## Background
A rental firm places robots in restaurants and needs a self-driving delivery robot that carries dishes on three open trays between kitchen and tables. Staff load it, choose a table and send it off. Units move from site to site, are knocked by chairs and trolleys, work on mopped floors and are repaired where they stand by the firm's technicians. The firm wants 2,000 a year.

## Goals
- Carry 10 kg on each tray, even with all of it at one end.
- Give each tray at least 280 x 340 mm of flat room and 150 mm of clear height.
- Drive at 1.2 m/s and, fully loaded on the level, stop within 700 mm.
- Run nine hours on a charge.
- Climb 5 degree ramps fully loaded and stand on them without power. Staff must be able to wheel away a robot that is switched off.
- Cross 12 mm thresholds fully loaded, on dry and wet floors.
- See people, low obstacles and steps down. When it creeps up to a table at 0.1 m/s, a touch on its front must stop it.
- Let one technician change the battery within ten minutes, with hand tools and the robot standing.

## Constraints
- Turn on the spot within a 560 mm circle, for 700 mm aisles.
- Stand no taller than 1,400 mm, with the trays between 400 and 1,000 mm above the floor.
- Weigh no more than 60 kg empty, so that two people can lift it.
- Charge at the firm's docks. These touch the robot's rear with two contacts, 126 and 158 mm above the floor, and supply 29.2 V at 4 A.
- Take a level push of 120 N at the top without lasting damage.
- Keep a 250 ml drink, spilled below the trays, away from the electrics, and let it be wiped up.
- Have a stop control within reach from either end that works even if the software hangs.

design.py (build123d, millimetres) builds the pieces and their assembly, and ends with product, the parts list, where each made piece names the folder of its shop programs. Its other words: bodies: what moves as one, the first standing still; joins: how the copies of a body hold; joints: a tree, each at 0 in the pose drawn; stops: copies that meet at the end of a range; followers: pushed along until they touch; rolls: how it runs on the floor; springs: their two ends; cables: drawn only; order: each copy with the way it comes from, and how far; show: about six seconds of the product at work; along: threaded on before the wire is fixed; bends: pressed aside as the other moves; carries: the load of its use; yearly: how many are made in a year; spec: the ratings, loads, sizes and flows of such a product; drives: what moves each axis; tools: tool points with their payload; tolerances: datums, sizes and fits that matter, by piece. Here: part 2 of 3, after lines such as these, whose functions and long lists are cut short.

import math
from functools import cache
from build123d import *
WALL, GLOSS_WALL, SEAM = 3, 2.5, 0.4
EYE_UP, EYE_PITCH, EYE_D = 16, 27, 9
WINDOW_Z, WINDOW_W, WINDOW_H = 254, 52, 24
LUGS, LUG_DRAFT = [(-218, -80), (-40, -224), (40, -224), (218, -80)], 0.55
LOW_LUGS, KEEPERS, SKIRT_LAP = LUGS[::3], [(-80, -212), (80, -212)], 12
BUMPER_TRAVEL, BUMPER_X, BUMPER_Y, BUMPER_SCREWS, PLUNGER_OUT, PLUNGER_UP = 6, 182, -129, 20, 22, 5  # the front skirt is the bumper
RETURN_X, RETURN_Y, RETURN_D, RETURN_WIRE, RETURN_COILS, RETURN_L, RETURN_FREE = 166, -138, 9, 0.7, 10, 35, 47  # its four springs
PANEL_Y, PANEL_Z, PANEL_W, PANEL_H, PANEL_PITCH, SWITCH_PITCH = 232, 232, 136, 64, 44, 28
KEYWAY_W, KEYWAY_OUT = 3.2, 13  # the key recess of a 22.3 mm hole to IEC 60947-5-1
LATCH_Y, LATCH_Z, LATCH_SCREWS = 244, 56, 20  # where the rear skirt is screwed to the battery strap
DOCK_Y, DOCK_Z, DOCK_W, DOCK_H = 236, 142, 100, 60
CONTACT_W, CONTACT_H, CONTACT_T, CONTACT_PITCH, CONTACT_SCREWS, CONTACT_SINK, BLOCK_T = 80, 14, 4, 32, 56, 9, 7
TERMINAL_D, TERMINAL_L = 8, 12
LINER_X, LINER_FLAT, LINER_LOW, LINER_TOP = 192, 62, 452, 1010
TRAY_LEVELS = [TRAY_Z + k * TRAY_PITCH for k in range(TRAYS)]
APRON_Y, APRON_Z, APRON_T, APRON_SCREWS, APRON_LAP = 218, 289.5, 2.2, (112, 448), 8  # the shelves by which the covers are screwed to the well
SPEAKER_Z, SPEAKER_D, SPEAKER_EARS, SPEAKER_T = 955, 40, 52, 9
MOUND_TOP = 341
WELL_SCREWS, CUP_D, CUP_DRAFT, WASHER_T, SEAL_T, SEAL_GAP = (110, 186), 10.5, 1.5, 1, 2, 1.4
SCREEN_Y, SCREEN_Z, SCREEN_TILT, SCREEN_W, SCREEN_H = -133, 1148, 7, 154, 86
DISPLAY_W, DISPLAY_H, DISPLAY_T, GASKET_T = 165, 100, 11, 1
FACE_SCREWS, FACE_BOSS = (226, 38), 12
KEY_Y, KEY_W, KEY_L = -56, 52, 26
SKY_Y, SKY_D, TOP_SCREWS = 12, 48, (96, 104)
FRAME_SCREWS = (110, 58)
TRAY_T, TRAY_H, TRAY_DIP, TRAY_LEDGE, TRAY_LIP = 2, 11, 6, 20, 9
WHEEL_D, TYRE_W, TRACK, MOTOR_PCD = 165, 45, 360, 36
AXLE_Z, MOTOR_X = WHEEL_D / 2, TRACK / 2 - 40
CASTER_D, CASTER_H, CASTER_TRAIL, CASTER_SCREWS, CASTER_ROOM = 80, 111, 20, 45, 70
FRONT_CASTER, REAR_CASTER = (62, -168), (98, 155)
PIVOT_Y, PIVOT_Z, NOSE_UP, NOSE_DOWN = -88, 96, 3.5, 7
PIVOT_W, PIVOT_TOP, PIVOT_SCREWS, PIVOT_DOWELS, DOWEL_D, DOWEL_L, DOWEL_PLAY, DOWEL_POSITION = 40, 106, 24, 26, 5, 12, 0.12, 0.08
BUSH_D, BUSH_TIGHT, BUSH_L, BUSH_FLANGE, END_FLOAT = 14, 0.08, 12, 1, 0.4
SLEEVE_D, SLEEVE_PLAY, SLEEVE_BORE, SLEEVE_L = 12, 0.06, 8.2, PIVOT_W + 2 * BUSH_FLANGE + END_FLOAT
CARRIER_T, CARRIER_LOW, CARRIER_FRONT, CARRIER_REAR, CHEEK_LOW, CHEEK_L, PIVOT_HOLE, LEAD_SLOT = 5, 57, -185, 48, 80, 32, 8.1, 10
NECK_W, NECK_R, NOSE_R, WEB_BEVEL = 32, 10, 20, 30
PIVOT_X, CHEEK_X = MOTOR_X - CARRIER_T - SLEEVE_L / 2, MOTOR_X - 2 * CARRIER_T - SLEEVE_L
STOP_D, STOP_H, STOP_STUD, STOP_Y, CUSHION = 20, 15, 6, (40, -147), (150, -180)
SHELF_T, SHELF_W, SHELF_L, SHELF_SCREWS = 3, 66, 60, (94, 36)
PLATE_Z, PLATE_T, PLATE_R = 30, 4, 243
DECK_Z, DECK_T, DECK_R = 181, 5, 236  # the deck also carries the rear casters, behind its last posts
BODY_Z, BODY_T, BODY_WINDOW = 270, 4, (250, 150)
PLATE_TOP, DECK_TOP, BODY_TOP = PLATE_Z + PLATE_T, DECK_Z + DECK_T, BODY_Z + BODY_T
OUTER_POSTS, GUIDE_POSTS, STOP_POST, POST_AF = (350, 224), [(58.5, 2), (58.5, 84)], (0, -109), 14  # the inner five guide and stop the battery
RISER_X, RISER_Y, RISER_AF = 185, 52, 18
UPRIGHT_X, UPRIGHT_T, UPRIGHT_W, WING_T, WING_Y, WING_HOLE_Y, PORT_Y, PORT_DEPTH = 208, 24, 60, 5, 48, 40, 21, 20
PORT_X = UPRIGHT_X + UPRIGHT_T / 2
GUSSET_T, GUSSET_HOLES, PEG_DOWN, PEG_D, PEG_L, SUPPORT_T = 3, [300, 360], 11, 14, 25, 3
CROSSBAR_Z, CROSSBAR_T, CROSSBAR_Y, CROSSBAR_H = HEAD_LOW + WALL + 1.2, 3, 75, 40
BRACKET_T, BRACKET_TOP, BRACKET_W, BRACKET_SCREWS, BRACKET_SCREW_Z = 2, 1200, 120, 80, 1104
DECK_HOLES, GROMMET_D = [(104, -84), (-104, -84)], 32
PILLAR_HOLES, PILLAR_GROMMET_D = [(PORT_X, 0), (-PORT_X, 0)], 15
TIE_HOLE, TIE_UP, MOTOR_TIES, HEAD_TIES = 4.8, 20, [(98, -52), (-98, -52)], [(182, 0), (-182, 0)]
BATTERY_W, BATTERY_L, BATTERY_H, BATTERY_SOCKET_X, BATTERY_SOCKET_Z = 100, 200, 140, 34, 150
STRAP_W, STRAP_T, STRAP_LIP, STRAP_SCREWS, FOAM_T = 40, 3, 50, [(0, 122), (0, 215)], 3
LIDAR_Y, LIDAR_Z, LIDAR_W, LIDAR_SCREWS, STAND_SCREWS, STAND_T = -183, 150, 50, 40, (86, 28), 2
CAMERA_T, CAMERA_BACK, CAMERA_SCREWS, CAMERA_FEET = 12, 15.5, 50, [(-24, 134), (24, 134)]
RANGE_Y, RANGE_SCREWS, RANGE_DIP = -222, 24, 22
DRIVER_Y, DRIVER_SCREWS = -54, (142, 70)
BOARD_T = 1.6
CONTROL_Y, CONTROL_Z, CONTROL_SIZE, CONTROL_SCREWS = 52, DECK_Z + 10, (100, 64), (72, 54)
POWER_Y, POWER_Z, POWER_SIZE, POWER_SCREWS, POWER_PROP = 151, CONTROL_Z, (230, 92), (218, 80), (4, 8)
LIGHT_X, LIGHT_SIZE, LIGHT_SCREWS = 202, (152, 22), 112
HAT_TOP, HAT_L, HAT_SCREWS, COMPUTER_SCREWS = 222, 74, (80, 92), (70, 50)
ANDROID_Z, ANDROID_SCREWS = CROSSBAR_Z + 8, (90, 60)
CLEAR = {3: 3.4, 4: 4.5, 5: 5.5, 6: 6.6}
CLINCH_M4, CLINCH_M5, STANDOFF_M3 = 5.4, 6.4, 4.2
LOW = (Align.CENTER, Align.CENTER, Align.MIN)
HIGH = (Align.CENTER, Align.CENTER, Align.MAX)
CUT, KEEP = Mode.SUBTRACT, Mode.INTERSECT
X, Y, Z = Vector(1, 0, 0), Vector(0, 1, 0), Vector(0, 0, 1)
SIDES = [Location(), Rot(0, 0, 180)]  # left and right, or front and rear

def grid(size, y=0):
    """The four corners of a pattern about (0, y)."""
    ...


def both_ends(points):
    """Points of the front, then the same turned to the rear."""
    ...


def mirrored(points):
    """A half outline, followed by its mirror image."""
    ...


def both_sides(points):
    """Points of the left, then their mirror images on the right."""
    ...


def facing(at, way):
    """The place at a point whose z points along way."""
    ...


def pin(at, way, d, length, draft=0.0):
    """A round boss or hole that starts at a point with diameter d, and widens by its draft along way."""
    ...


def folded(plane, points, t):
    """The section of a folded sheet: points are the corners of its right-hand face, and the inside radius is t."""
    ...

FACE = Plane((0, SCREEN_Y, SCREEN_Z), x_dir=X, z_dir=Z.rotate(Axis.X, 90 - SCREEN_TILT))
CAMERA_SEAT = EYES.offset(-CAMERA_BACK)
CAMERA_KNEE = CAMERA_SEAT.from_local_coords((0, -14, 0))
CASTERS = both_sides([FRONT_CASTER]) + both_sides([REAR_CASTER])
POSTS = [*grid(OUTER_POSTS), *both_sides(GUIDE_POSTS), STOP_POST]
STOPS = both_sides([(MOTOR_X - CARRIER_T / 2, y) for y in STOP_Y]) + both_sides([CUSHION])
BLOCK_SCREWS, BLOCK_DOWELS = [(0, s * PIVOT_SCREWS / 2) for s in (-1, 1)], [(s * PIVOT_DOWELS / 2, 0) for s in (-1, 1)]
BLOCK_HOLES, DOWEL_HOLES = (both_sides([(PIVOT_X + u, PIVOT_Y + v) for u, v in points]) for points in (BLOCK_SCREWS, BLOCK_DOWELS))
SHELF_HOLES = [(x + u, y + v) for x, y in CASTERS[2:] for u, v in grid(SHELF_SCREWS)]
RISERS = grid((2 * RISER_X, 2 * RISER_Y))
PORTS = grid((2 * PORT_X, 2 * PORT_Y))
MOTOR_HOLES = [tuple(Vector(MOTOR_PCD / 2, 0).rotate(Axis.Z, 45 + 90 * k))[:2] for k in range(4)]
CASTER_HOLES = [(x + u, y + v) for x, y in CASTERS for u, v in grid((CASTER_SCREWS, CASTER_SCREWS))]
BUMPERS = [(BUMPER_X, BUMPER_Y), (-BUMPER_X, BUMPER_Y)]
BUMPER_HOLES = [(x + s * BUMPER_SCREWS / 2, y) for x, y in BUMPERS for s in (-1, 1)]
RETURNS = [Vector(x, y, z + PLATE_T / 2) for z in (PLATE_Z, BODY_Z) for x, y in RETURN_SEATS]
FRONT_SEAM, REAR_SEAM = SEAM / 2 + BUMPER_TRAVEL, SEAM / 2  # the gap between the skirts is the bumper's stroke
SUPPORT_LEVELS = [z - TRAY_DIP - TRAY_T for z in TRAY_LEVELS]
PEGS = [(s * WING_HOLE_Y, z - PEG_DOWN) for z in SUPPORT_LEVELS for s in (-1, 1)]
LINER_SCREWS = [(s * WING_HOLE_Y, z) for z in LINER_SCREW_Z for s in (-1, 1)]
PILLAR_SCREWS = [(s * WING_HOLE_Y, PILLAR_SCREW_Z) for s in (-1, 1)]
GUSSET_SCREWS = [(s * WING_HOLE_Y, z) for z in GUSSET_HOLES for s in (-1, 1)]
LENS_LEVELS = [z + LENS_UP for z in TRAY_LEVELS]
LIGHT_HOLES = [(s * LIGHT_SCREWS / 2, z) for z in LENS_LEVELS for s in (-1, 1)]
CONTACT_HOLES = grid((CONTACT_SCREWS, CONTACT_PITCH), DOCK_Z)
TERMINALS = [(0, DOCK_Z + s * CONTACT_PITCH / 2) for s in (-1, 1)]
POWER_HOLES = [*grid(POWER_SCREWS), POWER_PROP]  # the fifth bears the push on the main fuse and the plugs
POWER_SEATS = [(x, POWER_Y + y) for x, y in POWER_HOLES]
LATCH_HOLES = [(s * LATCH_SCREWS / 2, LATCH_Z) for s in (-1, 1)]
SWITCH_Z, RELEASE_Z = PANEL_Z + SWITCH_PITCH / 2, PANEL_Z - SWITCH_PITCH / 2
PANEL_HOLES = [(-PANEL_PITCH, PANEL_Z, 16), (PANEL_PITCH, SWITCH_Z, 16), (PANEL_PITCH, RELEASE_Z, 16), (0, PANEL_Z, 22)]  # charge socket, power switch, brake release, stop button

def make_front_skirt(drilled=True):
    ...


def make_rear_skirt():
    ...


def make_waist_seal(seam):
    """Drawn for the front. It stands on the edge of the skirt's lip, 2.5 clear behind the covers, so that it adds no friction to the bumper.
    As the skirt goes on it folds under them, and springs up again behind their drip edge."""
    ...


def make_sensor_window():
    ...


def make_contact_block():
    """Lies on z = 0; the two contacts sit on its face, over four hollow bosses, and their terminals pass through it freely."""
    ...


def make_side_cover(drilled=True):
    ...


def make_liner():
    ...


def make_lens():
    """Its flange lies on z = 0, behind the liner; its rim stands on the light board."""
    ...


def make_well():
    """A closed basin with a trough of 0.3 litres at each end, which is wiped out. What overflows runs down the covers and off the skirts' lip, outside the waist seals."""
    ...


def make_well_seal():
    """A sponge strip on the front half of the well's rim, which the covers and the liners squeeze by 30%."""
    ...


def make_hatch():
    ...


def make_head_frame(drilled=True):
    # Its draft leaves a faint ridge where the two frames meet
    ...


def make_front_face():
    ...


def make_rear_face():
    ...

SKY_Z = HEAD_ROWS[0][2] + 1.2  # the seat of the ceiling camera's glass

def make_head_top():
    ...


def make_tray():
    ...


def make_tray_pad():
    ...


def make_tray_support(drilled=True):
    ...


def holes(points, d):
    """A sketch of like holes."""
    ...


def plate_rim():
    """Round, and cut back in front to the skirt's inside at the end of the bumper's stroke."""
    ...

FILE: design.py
def make_base_plate():
    with BuildPart() as plate:
        with BuildSketch() as plan:
            add(plate_rim())
            for x, y in CASTERS:  # a bay for each caster; the front two run into one
                with Locations(Pos(x, y) * Rot(0, 0, math.degrees(math.atan2(y, x))) * Pos(50, 0)):
                    SlotCenterToCenter(100, 2 * CASTER_ROOM, mode=CUT)
            with Locations((0, STOP_POST[1] - 16)):
                Rectangle(2 * FRONT_CASTER[0], 130, align=(Align.CENTER, Align.MAX), mode=CUT)
            fillet([v for v in plan.vertices() if math.hypot(v.X, v.Y) > PLATE_R - 2 and abs(v.Y) > 165], 3)
            for side in SIDES:  # an unbolted motor drops out through here, with its lead
                with Locations(side * Pos(TRACK / 2, 0)):
                    RectangleRounded(TYRE_W + 13, WHEEL_D + 7, 10, mode=CUT)
                with Locations(side * Pos(MOTOR_X, 0)):
                    RectangleRounded(48, 56, 4, mode=CUT)
            add(holes([*POSTS, *BLOCK_HOLES], CLEAR[6]), mode=CUT)
            add(holes(DOWEL_HOLES, DOWEL_D + DOWEL_PLAY), mode=CUT)  # reamed
            add(holes(STOPS, 6), mode=CUT)  # tapped M6
            add(holes([*both_ends(LOW_LUGS), *STRAP_SCREWS], 4), mode=CUT)  # tapped M4
            add(holes(BUMPER_HOLES, 3), mode=CUT)  # tapped M3
        extrude(amount=PLATE_T)
    return plate.part


def make_deck():
    with BuildPart() as deck:
        with BuildSketch() as plan:
            Circle(DECK_R)
            split(bisect_by=Plane.XZ.offset(LIDAR_W / 2 + 1 - LIDAR_Y), keep=Keep.BOTTOM)  # clear of the scoop
            with Locations((0, LIDAR_Y - 20)):
                RectangleRounded(LIDAR_W + 8, LIDAR_W + 50, 4, mode=CUT)
            with Locations((0, DECK_R)):  # the battery's and the dock's leads rise through here
                RectangleRounded(150, 74, 10, mode=CUT)
            fillet([v for v in plan.vertices() if v.Y < -199 or v.Y > 215], 4)
            add(holes([*POSTS, *RISERS], CLEAR[6]), mode=CUT)
            add(holes(SHELF_HOLES, 5), mode=CUT)  # tapped M5
            add(holes(DECK_HOLES, GROMMET_D), mode=CUT)
            add(holes(MOTOR_TIES, TIE_HOLE), mode=CUT)
            add(holes([*grid(DRIVER_SCREWS, DRIVER_Y), *grid(HAT_SCREWS, CONTROL_Y), *grid(STAND_SCREWS, LIDAR_Y)], 4), mode=CUT)  # tapped M4
            add(holes(grid(CONTROL_SCREWS, CONTROL_Y) + POWER_SEATS, STANDOFF_M3), mode=CUT)
        extrude(amount=DECK_T)
    return deck.part


def make_body_plate():
    with BuildPart() as plate:
        with BuildSketch() as plan:
            add(plate_rim())
            fillet([v for v in plan.vertices() if math.hypot(v.X, v.Y) > PLATE_R - 2 and v.Y < -165], 3)
            RectangleRounded(*BODY_WINDOW, 25, mode=CUT)
            add(holes(grid(APRON_SCREWS), 9), mode=CUT)  # a driver reaches the covers' lowest screws through these
            add(holes([*RISERS, *PORTS], CLEAR[6]), mode=CUT)
            add(holes(PILLAR_HOLES, PILLAR_GROMMET_D), mode=CUT)  # the head's leads run up inside the uprights
            add(holes([*both_ends(LUGS), *grid(WELL_SCREWS)], 4), mode=CUT)  # tapped M4
            add(holes([(s * RANGE_SCREWS / 2, RANGE_Y) for s in (-1, 1)], CLEAR[3]), mode=CUT)
        extrude(amount=BODY_T)
    return plate.part


# ================================================================ pieces cut from bar
TAP_DEPTH, DRILL_DEPTH, EDGE = 15, 20, 0.5  # M6 in the ends of posts and pivot blocks
POST_L, RISER_L = DECK_Z - PLATE_TOP, BODY_Z - DECK_TOP
DOWEL_DEPTH = DOWEL_L - PLATE_T + 2


def blind_hole(at, way, d, depth):
    """A drill's hole and point."""
    return [pin(at, way, d, depth), Solid.make_cone(d / 2, 0, 0.3 * d, Plane(Vector(at) + way * depth, z_dir=way))]


def blind_thread(at, way):
    """An M6 thread in its hole."""
    return [pin(at, way, 6, TAP_DEPTH), *blind_hole(at, way, 5, DRILL_DEPTH)]


def pillar(af, length):
    """A hexagon bar, which a spanner holds, with an M6 thread in each end."""
    r = af / 2 - EDGE
    with BuildPart() as bar:
        with BuildSketch():
            RegularPolygon(af / 2, 6, major_radius=False)
        extrude(amount=length)
        add(turned((0, 0), (r, 0), (r + 3, 3), (r + 3, length - 3), (r, length), (0, length)), mode=KEEP)
        add(blind_thread((0, 0, 0), Z) + blind_thread((0, 0, length), -Z), mode=CUT)
    return bar.part


def make_deck_post():
    return pillar(POST_AF, POST_L)


def make_riser():
    return pillar(RISER_AF, RISER_L)


def make_pivot_block():
    """It stands on two dowels and two screws. Both bushes sit in one reamed bore, so that the pivot cannot bind."""
    with BuildPart() as pivot:
        Box(PIVOT_W, PIVOT_W, PIVOT_TOP - PLATE_TOP, align=LOW)
        add(pin((-PIVOT_W / 2, 0, PIVOT_Z - PLATE_TOP), X, BUSH_D, PIVOT_W), mode=CUT)
        chamfer(pivot.edges().filter_by(GeomType.CIRCLE), EDGE)
        for x, y in BLOCK_SCREWS:
            add(blind_thread((x, y, 0), Z), mode=CUT)
        for x, y in BLOCK_DOWELS:
            add(blind_hole((x, y, 0), Z, DOWEL_D, DOWEL_DEPTH), mode=CUT)
    return pivot.part


def make_pivot_sleeve():
    """The pivot bolt clamps it between the carrier's cheeks, and it turns in the bushes."""
    with BuildPart() as sleeve:
        Cylinder((SLEEVE_D - SLEEVE_PLAY) / 2, SLEEVE_L, align=LOW)
        chamfer(sleeve.edges().filter_by(GeomType.CIRCLE), EDGE)
        Cylinder(SLEEVE_BORE / 2, SLEEVE_L, align=LOW, mode=CUT)
    return sleeve.part


def coil(d, wire, length):
    with BuildPart() as spring:
        Cylinder(d / 2, length, align=LOW)
        Cylinder(d / 2 - wire, length, align=LOW, mode=CUT)
    return spring.part


def make_bumper_spring():
    """0.43 N/mm: 5.2 N at rest, 7.8 at the stroke's end. The four push the 1 kg skirt out at mid height, with twice its friction.
    Its end coils grip the root of its tongue, 7.9 across corners in a bore of 7.6, and the tongue keeps its free end within 1 of the line."""
    return coil(RETURN_D, RETURN_WIRE, RETURN_L)


# ================================================================ folded pieces
@cache
def make_left_carrier():
    """A back with a long web, which takes the motor's flange and meets the rubber stops, and a short cheek; the front caster is screwed under its nose.
    The web runs on beside the nose and carries it, and a rounded neck parts the nose from the cheek."""
    t, top, (x, y), pad = CARRIER_T, CASTER_H + CARRIER_T, FRONT_CASTER, 32
    flat, front, rear = CHEEK_X + 2 * t, PIVOT_Y - CHEEK_L / 2, PIVOT_Y + CHEEK_L / 2
    with BuildPart() as carrier:
        with BuildSketch(Plane.XY.offset(CASTER_H)) as back:
            web, spine, neck = MOTOR_X - 2 * t, MOTOR_X - 28, MOTOR_X - NECK_W
            Polygon((web, CARRIER_REAR), (spine, CARRIER_REAR), (spine, rear + 24), (flat + 3, rear + 6), (flat + 3, rear), (flat, front), (neck, front), (neck, y + pad),
                    (x - pad, y + pad), (x - pad, y - pad), (x + pad, y - pad), (web - 3, CARRIER_FRONT), (web, CARRIER_FRONT), align=None)
            fillet([v for v in back.vertices() if v.X < x + pad + 1 or abs(v.X - spine) < 0.01], 6)
            for corner, radius in (((neck, front), NECK_R), ((neck, y + pad), NOSE_R)):
                fillet(back.vertices().sort_by_distance(corner)[0], radius)
            add(holes(CASTER_HOLES[:4], CLINCH_M5), mode=CUT)
        extrude(amount=t)
        extrude(folded(Plane.XZ.offset(-CARRIER_FRONT), [(MOTOR_X, CARRIER_LOW), (MOTOR_X, top), (web - 1, top)], t), amount=CARRIER_REAR - CARRIER_FRONT, dir=Y)
        extrude(folded(Plane.XZ.offset(-front), [(flat + 4, top), (CHEEK_X, top), (CHEEK_X, CHEEK_LOW)], t), amount=CHEEK_L, dir=Y)
        chamfer(carrier.edges().filter_by(Axis.X).sort_by_distance((MOTOR_X, CARRIER_FRONT, CARRIER_LOW))[0], WEB_BEVEL)
        fillet([e for e in carrier.edges().filter_by(Axis.X) if e.center().Z < PIVOT_Z], 5)
        with BuildSketch(Plane.YZ.offset(MOTOR_X)):
            with Locations([(u, AXLE_Z + v) for u, v in MOTOR_HOLES]):
                Circle(CLEAR[6] / 2)
            with Locations((0, AXLE_Z - 20)):  # the motor's lead slips out through this slot
                SlotCenterToCenter(40, LEAD_SLOT, rotation=90)
        extrude(amount=-t, mode=CUT)
        add(pin((CHEEK_X, PIVOT_Y, PIVOT_Z), X, PIVOT_HOLE, MOTOR_X - CHEEK_X), mode=CUT)  # reamed in line
    return carrier.part


def make_right_carrier():
    with BuildPart() as carrier:
        add(mirror(make_left_carrier(), Plane.YZ, mode=Mode.PRIVATE))
    return carrier.part


def hat(plane, half, foot, top, t):
    """The section of a hat: its feet stand on the plane's x axis; half and top are inside sizes."""
    return folded(plane, [(-foot, 0), (-half, 0), (-half, top), (half, top), (half, 0), (foot, 0)], t)


def make_caster_shelf():
    """A hat that hangs under the deck, with a rear caster under its crown."""
    top = DECK_Z - CASTER_H - SHELF_T
    with BuildPart() as shelf:
        extrude(hat(Plane.XZ, SHELF_W / 2, SHELF_SCREWS[0] / 2 + 10, top, SHELF_T), amount=SHELF_L / 2, both=True)
        fillet([e for e in shelf.edges().filter_by(Axis.Z) if abs(e.center().X) > SHELF_SCREWS[0] / 2], 6)
        extrude(holes(grid(SHELF_SCREWS), CLEAR[5]), amount=SHELF_T, mode=CUT)
        extrude(Pos(0, 0, top) * holes(grid((CASTER_SCREWS, CASTER_SCREWS)), CLINCH_M5), amount=SHELF_T, mode=CUT)
    return shelf.part


def make_battery_strap():
    """Its lip presses the battery down and its back keeps it in; its tail takes the rear skirt's screws. With it off, the battery slides out between the rear casters."""
    back, lip, tail = BATTERY_L / 2 + 0.5, PLATE_TOP + BATTERY_H + FOAM_T - 1, LATCH_Y - WALL
    with BuildPart() as strap:
        extrude(folded(Plane.YZ, [(back - STRAP_LIP, lip), (back, lip), (back, PLATE_TOP), (tail, PLATE_TOP), (tail, LATCH_Z + 10)], STRAP_T), amount=STRAP_W / 2, both=True)
        extrude(Pos(0, 0, PLATE_TOP) * holes(STRAP_SCREWS, CLEAR[4]), amount=STRAP_T, mode=CUT)
        add([pin((x, tail, z), -Y, CLINCH_M4, STRAP_T) for x, z in LATCH_HOLES], mode=CUT)
    return strap.part


def make_battery_pad():
    with BuildPart() as pad:
        with BuildSketch():
            RectangleRounded(STRAP_W - 4, STRAP_LIP - 10, 4)
        extrude(amount=FOAM_T)
    return pad.part


def make_lidar_stand():
    """A hat that hangs under the deck, with the lidar standing in it."""
    top = DECK_Z - LIDAR_Z
    with BuildPart() as stand:
        extrude(hat(Plane.XZ, 30, STAND_SCREWS[0] / 2 + 7, top, STAND_T), amount=LIDAR_W / 2 + 1, both=True)
        extrude(holes(grid(STAND_SCREWS), CLEAR[4]), amount=STAND_T, mode=CUT)
        extrude(Pos(0, 0, top) * holes(grid((LIDAR_SCREWS, LIDAR_SCREWS)), CLEAR[3]), amount=STAND_T, mode=CUT)
    return stand.part


def make_camera_bracket():
    """A wall that is screwed to the skirt, and a tab that leans back parallel to the scoop."""
    knee, tip = CAMERA_KNEE, CAMERA_SEAT.from_local_coords((0, 8, 0))
    with BuildPart() as bracket:
        extrude(folded(Plane.YZ, [(tip.Y, tip.Z), (knee.Y, knee.Z), (knee.Y, CAMERA_FEET[0][1] - 7)], STAND_T), amount=CAMERA_SCREWS / 2 + 7, both=True)
        add([pin((x, knee.Y, z), Y, CLEAR[3], STAND_T) for x, z in CAMERA_FEET], mode=CUT)
        add([pin(CAMERA_SEAT.from_local_coords((s * CAMERA_SCREWS / 2, 0, 0)), -CAMERA_SEAT.z_dir, CLEAR[3], STAND_T) for s in (-1, 1)], mode=CUT)
    return bracket.part


def make_computer_bracket():
    top = HAT_TOP - DECK_TOP - STAND_T
    with BuildPart() as bracket:
        extrude(hat(Plane.YZ, HAT_L / 2 - STAND_T, HAT_SCREWS[1] / 2 + 6, top, STAND_T), amount=CONTROL_SIZE[0] / 2, both=True)
        extrude(holes(grid(HAT_SCREWS), CLEAR[4]), amount=STAND_T, mode=CUT)
        extrude(Pos(0, 0, top) * holes(grid(COMPUTER_SCREWS), CLEAR[3]), amount=STAND_T, mode=CUT)
    return bracket.part


def make_gusset():
    """Its web lies on the upright at x = 0; the risers' screws hold its foot."""
    high = GUSSET_HOLES[-1] + 12 - BODY_TOP
    with BuildPart() as gusset:
        extrude(folded(Plane.XZ, [(RISER_X - UPRIGHT_X - 12, 0), (0, 0), (0, high)], GUSSET_T), amount=RISER_Y + 12, both=True)
        with BuildSketch(Plane.YZ) as web:
            Polygon(*mirrored([(RISER_Y + 12, 0), (RISER_Y + 12, 20), (WING_Y + 2, high)]), align=None)
            fillet(web.vertices().group_by(Axis.Y)[-1], 6)
        extrude(amount=-50, dir=X, mode=KEEP)
        add([pin((RISER_X - UPRIGHT_X, s * RISER_Y, 0), Z, CLEAR[6], GUSSET_T) for s in (-1, 1)], mode=CUT)
        add([pin((0, y, z - BODY_TOP), -X, CLINCH_M5, GUSSET_T) for y, z in GUSSET_SCREWS], mode=CUT)
    return gusset.part


def make_crossbar():
    with BuildPart() as bar:
        y = CROSSBAR_Y
        extrude(folded(Plane.YZ, [(-y, CROSSBAR_H), (-y, 0), (y, 0), (y, CROSSBAR_H)], CROSSBAR_T), amount=185, both=True)
        with BuildSketch():
            RectangleRounded(2 * (PORT_X + 12), 2 * (PORT_Y + 14), 6)
        extrude(amount=CROSSBAR_T)
        extrude(holes(PORTS, CLEAR[6]) + holes(PILLAR_HOLES, PILLAR_GROMMET_D) + holes(HEAD_TIES, TIE_HOLE), amount=CROSSBAR_T, mode=CUT)
        extrude(holes(grid((2 * FRAME_SCREWS[0], 2 * FRAME_SCREWS[1])), CLINCH_M4) + holes(grid(ANDROID_SCREWS), STANDOFF_M3), amount=CROSSBAR_T, mode=CUT)
        add([pin((s * BRACKET_SCREWS / 2, -y, BRACKET_SCREW_Z - CROSSBAR_Z), Y, CLINCH_M4, 2 * y) for s in (-1, 1)], mode=CUT)
    return bar.part


def make_head_bracket():
    """It straddles the crossbar and carries the glossy top, the stop key and the ceiling camera; its top face is z = 0."""
    y, low = CROSSBAR_Y + BRACKET_T, BRACKET_SCREW_Z - 10 - BRACKET_TOP
    with BuildPart() as bracket:
        extrude(folded(Plane.YZ, [(y, low), (y, 0), (-y, 0), (-y, low)], BRACKET_T), amount=BRACKET_W / 2, both=True)
        add([pin((s * BRACKET_SCREWS / 2, -y, BRACKET_SCREW_Z - BRACKET_TOP), Y, CLEAR[4], 2 * y) for s in (-1, 1)], mode=CUT)
        with BuildSketch(Plane.XZ):
            with Locations((0, SCREEN_Z - BRACKET_TOP)):
                RectangleRounded(80, 50, 10)
        extrude(amount=y, both=True, mode=CUT)
        extrude(holes([*grid(TOP_SCREWS), (-11, SKY_Y), (11, SKY_Y)], CLEAR[3]) + holes([(0, KEY_Y)], 16.2), amount=-BRACKET_T, mode=CUT)
    return bracket.part


def make_screen_bracket():
    with BuildPart() as bracket:
        with BuildSketch():
            RectangleRounded(FACE_SCREWS[0] + 14, FACE_SCREWS[1] + 14, 5)
            RectangleRounded(50, 20, 5, mode=CUT)
            add(holes(grid(FACE_SCREWS), CLEAR[3]), mode=CUT)
        extrude(amount=BRACKET_T)
    return bracket.part


def make_screen_gasket():
    """Cut from 1.5 mm foam, which the display squeezes to 1."""
    with BuildPart() as gasket:
        with BuildSketch():
            RectangleRounded(DISPLAY_W, DISPLAY_H - 4, 3)
            RectangleRounded(SCREEN_W + 1, SCREEN_H + 1, 1, mode=CUT)
        extrude(amount=1.5 * GASKET_T)
    return gasket.part


def make_contact():
    with BuildPart() as contact:
        with BuildSketch():
            SlotOverall(CONTACT_W, CONTACT_H)
        extrude(amount=CONTACT_T)
        with Locations([(s * CONTACT_SCREWS / 2, 0, CONTACT_T) for s in (-1, 0, 1)]):
            CounterSinkHole(CLEAR[4] / 2, CONTACT_SINK / 2, counter_sink_angle=90)
    return contact.part


def upright_section():
    """A box with a wing on each side and two open screw ports; its inner face is x = 0."""
    mid = UPRIGHT_T / 2
    with BuildSketch() as section:
        with Locations((mid, 0)):
            RectangleRounded(UPRIGHT_T, UPRIGHT_W, 2)
        with Locations((WING_T / 2, 0)):
            RectangleRounded(WING_T, 2 * WING_Y, 1)
        with BuildSketch(mode=CUT) as void:
            with Locations((mid + 0.5, 0)):
                Rectangle(UPRIGHT_T - 6, UPRIGHT_W - 5)
            for s in (-1, 1):
                with Locations((mid, s * (PORT_Y + 2))):
                    RectangleRounded(11, 14, 4, mode=CUT)
                with Locations((mid, s * PORT_Y)):
                    Circle(2.5)
                with Locations((mid, s * (PORT_Y - 4))):
                    Rectangle(2.5, 6)
    return section.sketch


def make_upright():
    length = CROSSBAR_Z - BODY_TOP
    with BuildPart() as upright:
        extrude(upright_section(), amount=length)
        for d, points in ((CLEAR[5], [*PEGS, *GUSSET_SCREWS]), (CLEAR[3], LINER_SCREWS + PILLAR_SCREWS)):
            add([pin((0, y, z - BODY_TOP), X, d, WING_T) for y, z in points], mode=CUT)
        add([pin((UPRIGHT_T / 2, s * PORT_Y, z), way, 6, PORT_DEPTH) for s in (-1, 1) for z, way in ((0, Z), (length, -Z))], mode=CUT)  # tapped M6
    return upright.part


# ================================================================ circuit boards
def board(size, points):
    with BuildPart() as bare:
        with BuildSketch():
            RectangleRounded(*size, 2)
            add(holes(points, 3.2), mode=CUT)
        extrude(amount=BOARD_T)
    return bare.part


def make_power_board():
    return board(POWER_SIZE, POWER_HOLES)


def make_control_board():
    return board(CONTROL_SIZE, grid(CONTROL_SCREWS))


def make_light_board():
    return board(LIGHT_SIZE, [(s * LIGHT_SCREWS / 2, 0) for s in (-1, 1)])


# ================================================================ bought units, to their catalogue sizes
def ring(outer, inner, z0, z1):
    with BuildPart() as body:
        with BuildSketch(Plane.XY.offset(z0)):
            Circle(outer / 2)
            if inner:
                Circle(inner / 2, mode=CUT)
        extrude(amount=z1 - z0)
    return body.part


def turned(*points):
    """A solid of revolution from (radius, z) corners."""
    with BuildPart() as body:
        with BuildSketch(Plane.XZ):
            Polygon(*points, align=None)
        revolve(axis=Axis.Z)
    return body.part


HUB_BEARINGS, RACE_Z = (16, 53), CASTER_H - 10
BRAKE_D, BRAKE_BACK, BRAKE_AIR, DISC_D, DISC_Z, DISC_T, DISC_AF = 68, 47, 0.2, 60, 27, 3, 42


def make_hub_stator():
    """6.5-inch hub motor: the flange, whose face is z = 0, the hollow axle, and the wound 27-slot stack."""
    with BuildPart() as stator:
        add([ring(50, 0, 0, 12), ring(15, 0, 12, 64), ring(20, 0, 12, 16), ring(20, 0, 27, 53), ring(76, 0, BRAKE_BACK, 51)])
        with BuildSketch(Plane.XY.offset(29)):
            Circle(55)
            Circle(35, mode=CUT)
            with PolarLocations(50, 27):
                Rectangle(14, 3, mode=CUT)
        extrude(amount=22)
        add([pin((0, 0, 0), Z, 14, 9), pin((0, 0, 0), Z, 9, 36), *(pin((x, y, 0), Z, 6, 12) for x, y in MOTOR_HOLES)], mode=CUT)
    return stator.part


def make_hub_rotor():
    """The motor's shell with its two side covers, 30 magnets, and a hexagon that turns the brake's disc."""
    with BuildPart() as rotor:
        add(turned((11, 14), (22, 14), (30, 17), (64, 19), (64, 61), (30, 64), (22, 67), (0, 67), (0, 65), (15, 65), (15, 64), (17.5, 64), (17.5, 53), (22, 53), (24, 60),
                   (59, 57), (59, 23), (24, 21), (22, 27), (17.5, 27), (17.5, 16), (11, 16)))
        with BuildSketch(Plane.XY.offset(28)):
            with PolarLocations(57.6, 30):
                Rectangle(4, 10)
        extrude(amount=24)
        with BuildSketch(Plane.XY.offset(DISC_Z)):
            RegularPolygon(DISC_AF / 2, 6, major_radius=False)
            Circle(17.5, mode=CUT)
        extrude(amount=DISC_T + 1)
    return rotor.part


def make_hub_brake():
    """The magnet on the stator's web, its armature, and an end plate on three spacers. Drawn lifted: without current its springs clamp the disc."""
    low, high = DISC_Z - BRAKE_AIR / 2, DISC_Z + DISC_T + BRAKE_AIR / 2
    with BuildPart() as brake:
        add([ring(BRAKE_D, 51, low - 2, low), ring(BRAKE_D, 51, high, high + 3), ring(BRAKE_D, 20, high + 3, BRAKE_BACK)])
        with BuildSketch(Plane.XY.offset(low)):
            with PolarLocations((BRAKE_D + DISC_D) / 4, 3):
                Circle(1.5)
        extrude(amount=high - low)
    return brake.part


def make_brake_disc():
    with BuildPart() as disc:
        with BuildSketch(Plane.XY.offset(DISC_Z)):
            Circle(DISC_D / 2)
            RegularPolygon(DISC_AF / 2, 6, major_radius=False, mode=CUT)
        extrude(amount=DISC_T)
    return disc.part


def make_hub_bearing():
    """6202-2RS, 15 x 35 x 11."""
    with BuildPart() as bearing:
        add(ring(35, 15.04, 0, 11))
        add([ring(28.6, 15, z, z + 0.4) for z in (0, 10.6)], mode=CUT)
    return bearing.part


def make_tyre():
    with BuildPart() as tyre:
        add(ring(WHEEL_D, 128, 40 - TYRE_W / 2, 40 + TYRE_W / 2))
        fillet([e for e in tyre.edges().filter_by(GeomType.CIRCLE) if e.radius > 80], 10)
        add([ring(WHEEL_D + 2, WHEEL_D - 4, z - 1, z + 1) for z in (33, 47)], mode=CUT)
    return tyre.part


def make_caster_plate():
    """The caster's plate, upper race and kingpin; the floor is z = 0."""
    with BuildPart() as plate:
        with BuildSketch(Plane.XY.offset(CASTER_H)):
            RectangleRounded(58, 58, 6)
            add(holes(grid((CASTER_SCREWS, CASTER_SCREWS)), CLEAR[5]), mode=CUT)
        extrude(amount=-3)
        add([ring(48, 0, RACE_Z, CASTER_H - 3), ring(10, 0, RACE_Z - 8, RACE_Z), ring(18, 0, RACE_Z - 10, RACE_Z - 7.1)])
    return plate.part


def make_caster_fork():
    with BuildPart() as fork:
        with BuildSketch(Plane.YZ.offset(-15)):
            with BuildLine():
                Polyline((CASTER_TRAIL - 7, CASTER_D / 2 - 4), (-14, RACE_Z - 5), (16, RACE_Z - 5), (CASTER_TRAIL + 8, CASTER_D / 2))
                TangentArc((CASTER_TRAIL + 8, CASTER_D / 2), (CASTER_TRAIL - 7, CASTER_D / 2 - 4), tangent=(0.2, -1))
            make_face()
        extrude(amount=2.5, dir=X)
        mirror(about=Plane.YZ)
        add([ring(48, 10.1, RACE_Z - 7, RACE_Z - 0.1), pin((-17, CASTER_TRAIL, CASTER_D / 2), X, 8, 34)])
    return fork.part


def make_caster_wheel():
    with BuildPart() as wheel:
        add(ring(CASTER_D, 8.1, -11, 11))
        fillet([e for e in wheel.edges().filter_by(GeomType.CIRCLE) if e.radius > 30], 5)
        add([ring(CASTER_D - 18, 22, z, z + 4) for z in (-11, 7)], mode=CUT)
        add(ring(14, 8.1, -12.3, 12.3))
    return wheel.part


def make_bush():
    """Flanged polymer bearing, sold oversize for an H7 seat; the underside of its flange is z = 0."""
    bore, r, end = SLEEVE_D / 2, (BUSH_D + BUSH_TIGHT) / 2, BUSH_FLANGE - BUSH_L
    return turned((bore, BUSH_FLANGE), (10, BUSH_FLANGE), (10, 0), (r, 0), (r, end + 0.8), (r - 0.4, end), (bore, end))


def make_rubber_stop():
    """A rubber buffer with a bonded M6 stud, which points down from z = 0."""
    return turned((0, STOP_H), (STOP_D / 2 - 1, STOP_H), (STOP_D / 2, STOP_H - 1), (STOP_D / 2, 0), (3, 0), (3, -STOP_STUD), (0, -STOP_STUD))


def make_grommet(d=GROMMET_D, t=DECK_T, wall=2, lip=3):
    r = d / 2
    return turned((r - wall, -wall), (r + lip, -wall), (r + lip, 0), (r, 0), (r, t), (r + lip, t), (r + lip, t + wall), (r - wall, t + wall))


def make_pillar_grommet(t):
    return make_grommet(PILLAR_GROMMET_D, t, 1.2, 0.9)


def make_cable_tie(d, t):
    """A push-mount standoff tie in a sheet t thick, whose near face is z = 0; its loop holds a lead that runs along y."""
    r = TIE_HOLE / 2
    with BuildPart() as tie:
        add(turned((0, TIE_UP - d / 2), (1.5, TIE_UP - d / 2), (1.5, 1), (5, 1), (5, 0), (r, 0), (r, -t), (r + 0.4, -t), (r - 0.8, -t - 3), (0, -t - 3)))
        Box(2.4, 8, 2 * t + 6, align=HIGH, mode=CUT)
        add(pin((0, -1.8, TIE_UP), Y, d + 2.4, 3.6))
        add(pin((0, -2, TIE_UP), Y, d, 4), mode=CUT)
    return tie.part


def make_ring_terminal():
    """Its eye lies on z = 0; its crimp barrel points along x."""
    with BuildPart() as terminal:
        with BuildSketch():
            Circle(4)
            Rectangle(10, 4, align=(Align.MIN, Align.CENTER))
            Circle(2.15, mode=CUT)
        extrude(amount=0.8)
        add(pin((8, 0, 2), X, 4.6, 10))
    return terminal.part


def block(w, l, h, r, tapped=(), d=3, depth=8):
    """A rounded case that stands on z = 0, with tapped holes in its underside."""
    with BuildPart() as case:
        with BuildSketch():
            RectangleRounded(w, l, r)
        extrude(amount=h)
        if tapped:
            extrude(holes(tapped, d), amount=depth, mode=CUT)
    return case.part


def make_battery():
    with BuildPart() as battery:
        add(block(BATTERY_W, BATTERY_L, BATTERY_H, 6))
        fillet([*battery.edges().group_by(Axis.Z)[0], *battery.edges().group_by(Axis.Z)[-1]], 4)
        with Locations([(s * BATTERY_SOCKET_X, BATTERY_L / 2, BATTERY_SOCKET_Z - PLATE_TOP) for s in (-1, 1)]):  # keyed sockets for power and data
            Box(18, 4, 11, mode=CUT)
    return battery.part

def make_lidar():
    with BuildPart() as lidar:
        add(block(LIDAR_W, LIDAR_W, 40, 6, grid((LIDAR_SCREWS, LIDAR_SCREWS))))
        add(turned((0, 40), (25, 40), (25, 54), (23.5, 55), (22, 72), (23, 73), (22, 76), (0, 76)))
    return lidar.part


def make_depth_camera():
    with BuildPart() as camera:
        add(block(70, 16, CAMERA_T, 4, [(s * CAMERA_SCREWS / 2, 0) for s in (-1, 1)], depth=6))
        add([pin((k * EYE_PITCH, 0, CAMERA_T), -Z, 6, 1) for k in (-1, 0, 1)], mode=CUT)
    return camera.part


def make_range_sensor():
    """It hangs under the body plate, which is z = 0. Its face leans so that it sees the floor from 0.3 m ahead on: steps down, feet and bags."""
    face = Plane((0, 14, BODY_Z - WINDOW_Z - 4), x_dir=X, z_dir=Y.rotate(Axis.X, RANGE_DIP)).offset(-1.5)
    with BuildPart() as sensor:
        add(block(40, 28, 22, 3, [(s * RANGE_SCREWS / 2, 0) for s in (-1, 1)]))
        split(bisect_by=face, keep=Keep.BOTTOM)
        add([pin(face.from_local_coords((s * 8, 0, -1)), face.z_dir, 6, 2) for s in (-1, 1)])
    return sensor.part


def make_bumper_switch():
    with BuildPart() as switch:
        add(block(28, 16, 10, 2, [(s * BUMPER_SCREWS / 2, 0) for s in (-1, 1)], 3.2, 10))
        add(pin((0, -8, PLUNGER_UP), -Y, 7, 6))
        add(pin((0, 0, PLUNGER_UP), -Y, 4.1, 15), mode=CUT)
    return switch.part


def make_bumper_plunger():
    """It just touches the skirt at rest, and switches 1.2 into the skirt's stroke."""
    with BuildPart() as plunger:
        add(pin((0, -PLUNGER_OUT, PLUNGER_UP), Y, 4, 14))
    return plunger.part


def make_servo_driver():
    with BuildPart() as driver:
        add([block(150, 97, 3, 3, grid(DRIVER_SCREWS), CLEAR[4], 3), block(132, 97, 31, 3)])
        with Locations([(8 * k, 0, 31) for k in range(-4, 5)]):  # cooling fins
            Box(4, 97, 12, mode=CUT)
    return driver.part


def make_computer():
    with BuildPart() as computer:
        add(block(100, HAT_L, 34, 5, grid(COMPUTER_SCREWS)))
        with Locations([(7 * k, 0, 34) for k in range(-6, 7)]):  # cooling fins
            Box(3.5, HAT_L, 12, mode=CUT)
    return computer.part


def make_android():
    with BuildPart() as computer:
        add([block(100, 70, BOARD_T, 3, grid(ANDROID_SCREWS), 3.2, BOARD_T), block(100, 48, 20, 2)])
    return computer.part


def make_display():
    return block(DISPLAY_W, DISPLAY_H, DISPLAY_T, 2)


def make_speaker():
    """Its rim, z = 0, lies on the liner's back."""
    ear = LIGHT_X - LINER_X - WALL
    with BuildPart() as speaker:
        add(turned((0, 4), (8, 4), (18, 1), (18, 0), (SPEAKER_D / 2, 0), (SPEAKER_D / 2, SPEAKER_T), (12, SPEAKER_T), (12, SPEAKER_T + 2), (0, SPEAKER_T + 2)))
        with BuildSketch(Plane.XY.offset(ear)):
            SlotOverall(SPEAKER_EARS + 9, 9)
            add(holes([(s * SPEAKER_EARS / 2, 0) for s in (-1, 1)], 3.2), mode=CUT)
        extrude(amount=SPEAKER_T - ear)
    return speaker.part


def make_sky_camera():
    """Twelve infrared LEDs stand round its lens, close under the glass, and light the ceiling's labels."""
    with BuildPart() as camera:
        add([block(30, 30, 12, 3, [(-11, 0), (11, 0)], depth=7), ring(SKY_D - 9, 0, 12, 22), ring(14, 0, 22, 26)])
        with BuildSketch(Plane.XY.offset(22)):
            with PolarLocations(14, 12):
                Circle(2.5)
        extrude(amount=3)
    return camera.part


def make_sky_glass():
    return ring(SKY_D, 0, 0, 1)


def make_stop_key():
    """Its collar stands on the head bracket, z = 0; the oval cap shows in the head's top."""
    with BuildPart() as key:
        add([ring(16, 0, -22, 0), ring(22, 0, 0, 3), ring(14, 0, 3, 20)])
        with BuildSketch(Plane.XY.offset(20)):
            SlotOverall(KEY_W, KEY_L)
        extrude(amount=10)
        fillet(key.edges().group_by(Axis.Z)[-1], 2.5)
    return key.part


def make_stop_button():
    with BuildPart() as button:
        add(turned((0, -36), (10, -36), (10, -14), (11, -14), (11, 0), (14.5, 0), (14.5, 5), (9, 6), (9, 11), (15, 12), (15, 17), (11, 20), (0, 21)))
        Box(KEYWAY_OUT - 0.2, KEYWAY_W - 0.2, 2, align=(Align.MIN, Align.CENTER, Align.MAX))  # its key
    return button.part


def make_panel_switch():
    return turned((0, -28), (7, -28), (7, -14), (8, -14), (8, 0), (9.5, 0), (9, 2), (6.5, 2), (6.5, 3), (0, 3))


def make_charge_socket():
    return turned((0, -20), (6, -20), (6, -12), (8, -12), (8, 0), (9.5, 0), (9.5, 2), (8, 2), (8, 7), (6.5, 7), (6.5, -4), (0, -4))


def make_panel_nut(d):
    with BuildPart() as nut:
        with BuildSketch():
            RegularPolygon(d / 2 + 2, 6, major_radius=False)
            Circle(d / 2, mode=CUT)
        extrude(amount=3)
    return nut.part


# ================================================================ standard parts
def make_screw(kind, d, length):
    """The face that bears on the work is z = 0 and the shank points down; a countersunk screw's top is z = 0."""
    r, tip = d / 2, 0.12 * d
    shank = [(r, tip - length), (r - tip, -length), (0, -length)]
    if kind == "ISO4762":
        head, key = {3: (5.5, 2.5), 4: (7, 3), 5: (8.5, 4), 6: (10, 5), 8: (13, 6)}[d]
        top, outline = d, [(head / 2 - d / 10, d), (head / 2, 0.9 * d), (head / 2, 0), (r, 0)]
    elif kind == "ISO7380":
        head, key = {3: (5.7, 2), 4: (7.6, 2.5), 5: (9.5, 3), 6: (10.5, 4)}[d]
        top, outline = 0.55 * d, [(0.2 * head, 0.55 * d), (0.45 * head, 0.22 * d), (head / 2, 0.08 * d), (head / 2, 0), (r, 0)]
    elif kind == "ISO10642":
        head, key = 2.24 * d, {4: 2.5}[d]
        top, outline = 0, [(head / 2, 0), (r, r - head / 2)]
    else:  # a pan-head tapping screw
        head, key, shank = 1.9 * d, 0, [(r, 0.8 * d - length), (0.1 * d, -length), (0, -length)]
        top, outline = 0.83 * d, [(0.33 * head, 0.83 * d), (head / 2, 0.45 * d), (head / 2, 0), (r, 0)]
    with BuildPart() as screw:
        add(turned((0, top), *outline, *shank))
        with BuildSketch(Plane.XY.offset(top)):
            if key:
                RegularPolygon(key / 2, 6, major_radius=False)
            else:
                Rectangle(d, 0.6)
                Rectangle(0.6, d)
        extrude(amount=-0.55 * top if top > d * 0.6 else -0.35 * d, mode=CUT)
    return screw.part


def make_lock_nut(d):
    """ISO 10511, with its nylon collar."""
    af, hexagon, high = {4: (7, 3.2, 5), 8: (13, 6.8, 9.2)}[d]
    with BuildPart() as nut:
        with BuildSketch():
            RegularPolygon(af / 2, 6, major_radius=False)
            Circle(d / 2, mode=CUT)
        extrude(amount=hexagon)
        add(turned((d / 2, hexagon), (af / 2 - 0.2, hexagon), (af / 2 - 0.7, high), (d / 2, high)))
    return nut.part


def make_dowel():
    r = DOWEL_D / 2
    return turned((0, 0), (r - 0.2, 0), (r, 0.8), (r, DOWEL_L - 0.8), (r - 0.2, DOWEL_L), (0, DOWEL_L))


def make_clinch_nut(d):
    shank, body = {4: (CLINCH_M4, 7.9), 5: (CLINCH_M5, 8.7)}[d]
    return turned((d / 2, -0.9), (shank / 2, -0.9), (shank / 2, 0), (body / 2, 0), (body / 2, 2), (d / 2, 2))


def make_standoff(length):
    return ring(STANDOFF_M3, 3, 0, length)


def make_terminal_sleeve():
    """The terminal's nut clamps contact, sleeve and ring terminal metal to metal, with no plastic between."""
    return ring(TERMINAL_D, 4.2, 0, TERMINAL_L)


def make_sealing_washer():
    return ring(9, 4.1, 0, WASHER_T)


# ================================================================ where everything sits
# The machine screws are bought with a locking patch, since the robot shakes all day; their standards' names leave it out
SCREWS = {
    "Post screw": ("ISO7380", 6, 16), "Block screw": ("ISO7380", 6, 16), "Deck screw": ("ISO7380", 6, 16), "Riser screw": ("ISO4762", 6, 16), "Body screw": ("ISO4762", 6, 18),
    "Pivot bolt": ("ISO4762", 8, 65), "Motor screw": ("ISO4762", 6, 12), "Upright screw": ("ISO4762", 6, 20),
    "Caster screw": ("ISO7380", 5, 12), "Shelf screw": ("ISO7380", 5, 8), "Gusset screw": ("ISO7380", 5, 10), "Peg screw": ("ISO4762", 5, 12),
    "Strap screw": ("ISO7380", 4, 8), "Bracket screw": ("ISO7380", 4, 6), "Driver screw": ("ISO4762", 4, 8), "Skirt screw": ("ISO7380", 4, 10),
    "Well screw": ("ISO4762", 4, 8), "Head screw": ("ISO7380", 4, 10), "Leg screw": ("ISO7380", 4, 8), "Tray screw": ("ISO7380", 4, 10),
    "Skirt stud": ("ISO4762", 4, 5), "Contact screw": ("ISO10642", 4, 20), "Terminal screw": ("ISO10642", 4, 25),
    "Sensor screw": ("ISO7380", 3, 6), "Range screw": ("ISO7380", 3, 8), "Board screw": ("ISO7380", 3, 6), "Switch screw": ("ISO4762", 3, 16),
    "Cover screw": ("TAPPING", 2.9, 13), "Pillar screw": ("TAPPING", 2.9, 13), "Apron screw": ("TAPPING", 2.9, 13), "Liner screw": ("TAPPING", 2.9, 13),
    "Light screw": ("TAPPING", 2.9, 8), "Speaker screw": ("TAPPING", 2.9, 8), "Camera screw": ("TAPPING", 2.9, 9.5),
    "Front face screw": ("TAPPING", 2.9, 13), "Rear face screw": ("TAPPING", 2.9, 9.5), "Top screw": ("TAPPING", 2.9, 9.5),
}


def copies(make, places):
    piece = make()
    return [place * piece for place in places]


def screws(name, places):
    return copies(lambda: make_screw(*SCREWS[name]), places)


def on(points, z):
    """Places on a level, the right way up."""
    return [Pos(x, y, z) for x, y in points]


def under(points, z):
    """Places on a level, upside down."""
    return [Pos(x, y, z) * Rot(180, 0, 0) for x, y in points]


def pillars(points, x, way=X):
    """Places (y, z) in the left pillar, then the same in the right one."""
    return [side * Plane((x, y, z), x_dir=Y, z_dir=way).location for side in SIDES for y, z in points]


def pivots(*places):
    """Places (x, way) on the left carrier's pivot, then their mirror images on the right one."""
    return [facing((s * x, PIVOT_Y, PIVOT_Z), way * s) for s in (1, -1) for x, way in places]


def rear(x, y, z, way=Y):
    return Plane((x, y, z), x_dir=X, z_dir=way).location


MOTORS = pillars([(0, AXLE_Z)], MOTOR_X)
FACE_BACK = -FACE_BOSS - GLOSS_WALL
LENSES = [(0, z) for z in LENS_LEVELS]
CONTACT_BACK, CONTACT_FACE = DOCK_Y + BLOCK_T, DOCK_Y + BLOCK_T + CONTACT_T
RINGS = [rear(x, CONTACT_BACK - TERMINAL_L, z, -Y) * Rot(0, 0, 180 + s * 20) for s, (x, z) in zip((-1, 1), TERMINALS)]
HEAD_TIE_PLACES = [place * Rot(0, 0, 90) for place in on(HEAD_TIES, CROSSBAR_Z + CROSSBAR_T)]

if __name__ == "__main__":
    assembly = Compound(children=[
        Pos(0, 0, PLATE_Z) * make_base_plate(),  # Base plate-1
        *copies(make_deck_post, on(POSTS, PLATE_TOP)),  # Deck post
        Pos(0, 0, DECK_Z) * make_deck(),  # Deck-1
        *copies(make_grommet, on(DECK_HOLES, DECK_Z)),  # Grommet
        *copies(make_riser, on(RISERS, DECK_TOP)),  # Riser
        Pos(0, 0, BODY_Z) * make_body_plate(),  # Body plate-1
        *copies(lambda: make_pillar_grommet(BODY_T), on(PILLAR_HOLES, BODY_Z)),  # Pillar grommet
        *copies(lambda: make_pillar_grommet(CROSSBAR_T), on(PILLAR_HOLES, CROSSBAR_Z)),  # Crossbar grommet
        *copies(lambda: make_cable_tie(7, DECK_T), under(MOTOR_TIES, DECK_Z)),  # Motor lead tie
        HEAD_TIE_PLACES[0] * make_cable_tie(5, CROSSBAR_T),  # Power lead tie-1
        HEAD_TIE_PLACES[1] * make_cable_tie(11, CROSSBAR_T),  # Data lead tie-1
        *copies(make_rubber_stop, on(STOPS, PLATE_TOP)),  # Rubber stop
        *copies(make_pivot_block, on(both_sides([(PIVOT_X, PIVOT_Y)]), PLATE_TOP)),  # Pivot block
        *copies(make_dowel, on(DOWEL_HOLES, PLATE_Z)),  # Dowel
        *copies(make_bush, pivots((PIVOT_X + PIVOT_W / 2, X), (PIVOT_X - PIVOT_W / 2, -X))),  # Bush
        *copies(make_pivot_sleeve, pivots((PIVOT_X - SLEEVE_L / 2, X))),  # Pivot sleeve
        Location() * make_left_carrier(),  # Left carrier-1
        Location() * make_right_carrier(),  # Right carrier-1
        *copies(make_caster_shelf, under(CASTERS[2:], DECK_Z)),  # Caster shelf
        *copies(make_hub_stator, MOTORS),  # Hub stator
        *copies(make_hub_rotor, MOTORS),  # Hub rotor
        *copies(make_hub_brake, MOTORS),  # Hub brake
        *copies(make_brake_disc, MOTORS),  # Brake disc
        *copies(make_hub_bearing, [motor * Pos(0, 0, z) for motor in MOTORS for z in HUB_BEARINGS]),  # Hub bearing
        *copies(make_tyre, MOTORS),  # Tyre
        *copies(make_caster_plate, on(CASTERS, 0)),  # Caster plate
        *copies(make_caster_fork, on(CASTERS, 0)),  # Caster fork
        *copies(make_caster_wheel, [facing((x, y + CASTER_TRAIL, CASTER_D / 2), X) for x, y in CASTERS]),  # Caster wheel
        Pos(0, 0, PLATE_TOP) * make_battery(),  # Battery-1
        Pos(0, (BATTERY_L - STRAP_LIP) / 2 - 1, PLATE_TOP + BATTERY_H - 1) * make_battery_pad(),  # Battery pad-1
        Location() * make_battery_strap(),  # Battery strap-1
        *copies(make_lidar_stand, under([(0, LIDAR_Y)], DECK_Z)),  # Lidar stand
        Pos(0, LIDAR_Y, LIDAR_Z) * make_lidar(),  # Lidar-1
        Location() * make_camera_bracket(),  # Camera bracket-1
        CAMERA_SEAT.location * make_depth_camera(),  # Depth camera-1
        *copies(make_range_sensor, under([(0, RANGE_Y)], BODY_Z)),  # Range sensor
        *copies(make_bumper_switch, on(BUMPERS, PLATE_TOP)),  # Bumper switch
        *copies(make_bumper_plunger, on(BUMPERS, PLATE_TOP)),  # Bumper plunger
        *copies(make_bumper_spring, [facing(seat, -Y) for seat in RETURNS]),  # Bumper spring
        Pos(0, DRIVER_Y, DECK_TOP) * make_servo_driver(),  # Servo driver-1
        Pos(0, POWER_Y, POWER_Z) * make_power_board(),  # Power board-1
        Pos(0, CONTROL_Y, CONTROL_Z) * make_control_board(),  # Control board-1
        Pos(0, CONTROL_Y, DECK_TOP) * make_computer_bracket(),  # Computer bracket-1
        Pos(0, CONTROL_Y, HAT_TOP) * make_computer(),  # Navigation computer-1
        Location() * make_front_skirt(),  # Front skirt-1
        Location() * make_waist_seal(FRONT_SEAM),  # Front waist seal-1
        Location() * make_sensor_window(),  # Sensor window-1
        Location() * make_rear_skirt(),  # Rear skirt-1
        SIDES[1] * make_waist_seal(REAR_SEAM),  # Rear waist seal-1
        rear(0, DOCK_Y, DOCK_Z) * make_contact_block(),  # Contact block-1
        *copies(make_contact, [rear(x, CONTACT_BACK, z) for x, z in TERMINALS]),  # Dock contact
        rear(-PANEL_PITCH, PANEL_Y, PANEL_Z) * make_charge_socket(),  # Charge socket-1
        rear(0, PANEL_Y, PANEL_Z) * make_stop_button(),  # Stop button-1
        rear(PANEL_PITCH, PANEL_Y, SWITCH_Z) * make_panel_switch(),  # Power switch-1
        rear(PANEL_PITCH, PANEL_Y, RELEASE_Z) * make_panel_switch(),  # Release switch-1
        *copies(make_upright, [side * Pos(UPRIGHT_X, 0, BODY_TOP) for side in SIDES]),  # Upright
        *copies(make_gusset, [side * Pos(UPRIGHT_X, 0, BODY_TOP) for side in SIDES]),  # Gusset
        Location() * make_well(),  # Well-1
        *copies(make_well_seal, SIDES),  # Well seal
        Pos(0, 0, MOUND_TOP - WALL) * make_hatch(),  # Hatch-1
        *copies(make_liner, SIDES),  # Liner
        *copies(make_lens, pillars(LENSES, LINER_X + WALL, -X)),  # Lens
        *copies(make_light_board, pillars(LENSES, LIGHT_X + BOARD_T, -X)),  # Light board
        *copies(make_speaker, pillars([(0, SPEAKER_Z)], LINER_X + WALL)),  # Speaker
        *copies(make_side_cover, SIDES),  # Side cover
        *copies(make_tray_support, [side * Pos(0, 0, z) for side in SIDES for z in SUPPORT_LEVELS]),  # Tray support
        *copies(make_tray, [Pos(0, 0, z) for z in TRAY_LEVELS]),  # Tray
        *copies(make_tray_pad, [Pos(0, 0, z - TRAY_DIP) for z in TRAY_LEVELS]),  # Tray pad
        Pos(0, 0, CROSSBAR_Z) * make_crossbar(),  # Crossbar-1
        Pos(0, 0, ANDROID_Z) * make_android(),  # Android computer-1
        Pos(0, 0, BRACKET_TOP) * make_head_bracket(),  # Head bracket-1
        Pos(0, KEY_Y, BRACKET_TOP) * make_stop_key(),  # Stop key-1
        Pos(0, SKY_Y, BRACKET_TOP) * make_sky_camera(),  # Ceiling camera-1
        Location() * make_head_top(),  # Head top-1
        Pos(0, SKY_Y, SKY_Z) * make_sky_glass(),  # Camera glass-1
        *copies(make_head_frame, SIDES),  # Head frame
        Location() * make_front_face(),  # Front face-1
        SIDES[1] * make_rear_face(),  # Rear face-1
        FACE.offset(-GLOSS_WALL - 1.5 * GASKET_T).location * make_screen_gasket(),  # Screen gasket-1
        FACE.offset(FACE_BACK).location * make_display(),  # Touchscreen-1
        FACE.offset(FACE_BACK - BRACKET_T).location * make_screen_bracket(),  # Screen bracket-1
        *copies(lambda: make_standoff(10), on(POWER_SEATS, DECK_Z)),  # Power standoff
        *copies(lambda: make_standoff(10), on(grid(CONTROL_SCREWS, CONTROL_Y), DECK_Z)),  # Control standoff
        *copies(lambda: make_standoff(8), on(grid(ANDROID_SCREWS), CROSSBAR_Z)),  # Head standoff
        *copies(lambda: make_clinch_nut(4), [end * p for end in SIDES for p in on([(s * FRAME_SCREWS[0], -FRAME_SCREWS[1]) for s in (-1, 1)], CROSSBAR_Z + CROSSBAR_T)]),  # Clinch nut
        *copies(lambda: make_clinch_nut(4), [end * facing((s * BRACKET_SCREWS / 2, CROSSBAR_T - CROSSBAR_Y, BRACKET_SCREW_Z), Y) for end in SIDES for s in (-1, 1)]),  # Clinch nut
        *copies(lambda: make_clinch_nut(4), [rear(x, LATCH_Y - WALL - STRAP_T, z, -Y) for x, z in LATCH_HOLES]),  # Clinch nut
        *copies(lambda: make_clinch_nut(5), on(CASTER_HOLES[:8], CASTER_H + CARRIER_T) + on(CASTER_HOLES[8:], CASTER_H + SHELF_T)),  # Caster nut
        *copies(lambda: make_clinch_nut(5), pillars(GUSSET_SCREWS, UPRIGHT_X - GUSSET_T, -X)),  # Gusset nut
        *copies(lambda: make_lock_nut(8), pivots((CHEEK_X, -X))),  # Pivot nut
        *copies(make_terminal_sleeve, [rear(x, CONTACT_BACK, z, -Y) for x, z in TERMINALS]),  # Terminal sleeve
        *copies(make_ring_terminal, RINGS),  # Ring terminal
        *copies(lambda: make_lock_nut(4), [rear(x, DOCK_Y - WALL, z, -Y) for x, z in CONTACT_HOLES] + [eye * Pos(0, 0, 0.8) for eye in RINGS]),  # Lock nut
        *copies(make_sealing_washer, on(grid(WELL_SCREWS), BODY_TOP + WALL)),  # Sealing washer
        *copies(lambda: make_panel_nut(16), [rear(x, PANEL_Y - WALL, z, -Y) for x, z, d in PANEL_HOLES if d == 16] + under([(0, KEY_Y)], BRACKET_TOP - BRACKET_T)),  # Panel nut
        rear(0, PANEL_Y - WALL, PANEL_Z, -Y) * make_panel_nut(22),  # Button nut-1
        *screws("Post screw", under(POSTS, PLATE_Z)),  # Post screw
        *screws("Block screw", under(BLOCK_HOLES, PLATE_Z)),  # Block screw
        *screws("Pivot bolt", pivots((MOTOR_X, X))),  # Pivot bolt
        *screws("Deck screw", on(POSTS, DECK_TOP)),  # Deck screw
        *screws("Riser screw", under(RISERS, DECK_Z)),  # Riser screw
        *screws("Body screw", on(RISERS, BODY_TOP + GUSSET_T)),  # Body screw
        *screws("Motor screw", pillars([(y, AXLE_Z + z) for y, z in MOTOR_HOLES], MOTOR_X - CARRIER_T, -X)),  # Motor screw
        *screws("Caster screw", under(CASTER_HOLES, CASTER_H - 3)),  # Caster screw
        *screws("Shelf screw", under(SHELF_HOLES, DECK_Z - SHELF_T)),  # Shelf screw
        *screws("Strap screw", on(STRAP_SCREWS, PLATE_TOP + STRAP_T)),  # Strap screw
        *screws("Bracket screw", under(grid(STAND_SCREWS, LIDAR_Y), DECK_Z - STAND_T) + on(grid(HAT_SCREWS, CONTROL_Y), DECK_TOP + STAND_T)),  # Bracket screw
        *screws("Camera screw", [rear(x, CAMERA_KNEE.Y + STAND_T, z) for x, z in CAMERA_FEET]),  # Camera screw
        *screws("Driver screw", on(grid(DRIVER_SCREWS, DRIVER_Y), DECK_TOP + 3)),  # Driver screw
        *screws("Switch screw", on(BUMPER_HOLES, PLATE_TOP + 10)),  # Switch screw
        *screws("Sensor screw", under(grid((LIDAR_SCREWS, LIDAR_SCREWS), LIDAR_Y), LIDAR_Z - STAND_T)),  # Sensor screw
        *screws("Sensor screw", [CAMERA_SEAT.location * p for p in under([(s * CAMERA_SCREWS / 2, 0) for s in (-1, 1)], -STAND_T)]),  # Sensor screw
        *screws("Sensor screw", under(grid(COMPUTER_SCREWS, CONTROL_Y), HAT_TOP - STAND_T) + under([(-11, SKY_Y), (11, SKY_Y)], BRACKET_TOP - BRACKET_T)),  # Sensor screw
        *screws("Range screw", on([(s * RANGE_SCREWS / 2, RANGE_Y) for s in (-1, 1)], BODY_TOP)),  # Range screw
        *screws("Board screw", on(POWER_SEATS, POWER_Z + BOARD_T) + on(grid(CONTROL_SCREWS, CONTROL_Y), CONTROL_Z + BOARD_T) + on(grid(ANDROID_SCREWS), ANDROID_Z + BOARD_T)),  # Board screw
        *screws("Skirt stud", under(both_ends(LOW_LUGS), PLATE_Z) + on(both_ends(LUGS), BODY_TOP)),  # Skirt stud
        *screws("Skirt screw", [rear(x, LATCH_Y, z) for x, z in LATCH_HOLES]),  # Skirt screw
        *screws("Contact screw", [rear(x, CONTACT_FACE, z) for x, z in CONTACT_HOLES]),  # Contact screw
        *screws("Terminal screw", [rear(x, CONTACT_FACE, z) for x, z in TERMINALS]),  # Terminal screw
        *screws("Upright screw", under(PORTS, BODY_Z) + on(PORTS, CROSSBAR_Z + CROSSBAR_T)),  # Upright screw
        *screws("Gusset screw", pillars(GUSSET_SCREWS, UPRIGHT_X + WING_T)),  # Gusset screw
        *screws("Well screw", on(grid(WELL_SCREWS), BODY_TOP + WALL + WASHER_T)),  # Well screw
        *screws("Light screw", pillars(LIGHT_HOLES, LIGHT_X + BOARD_T)),  # Light screw
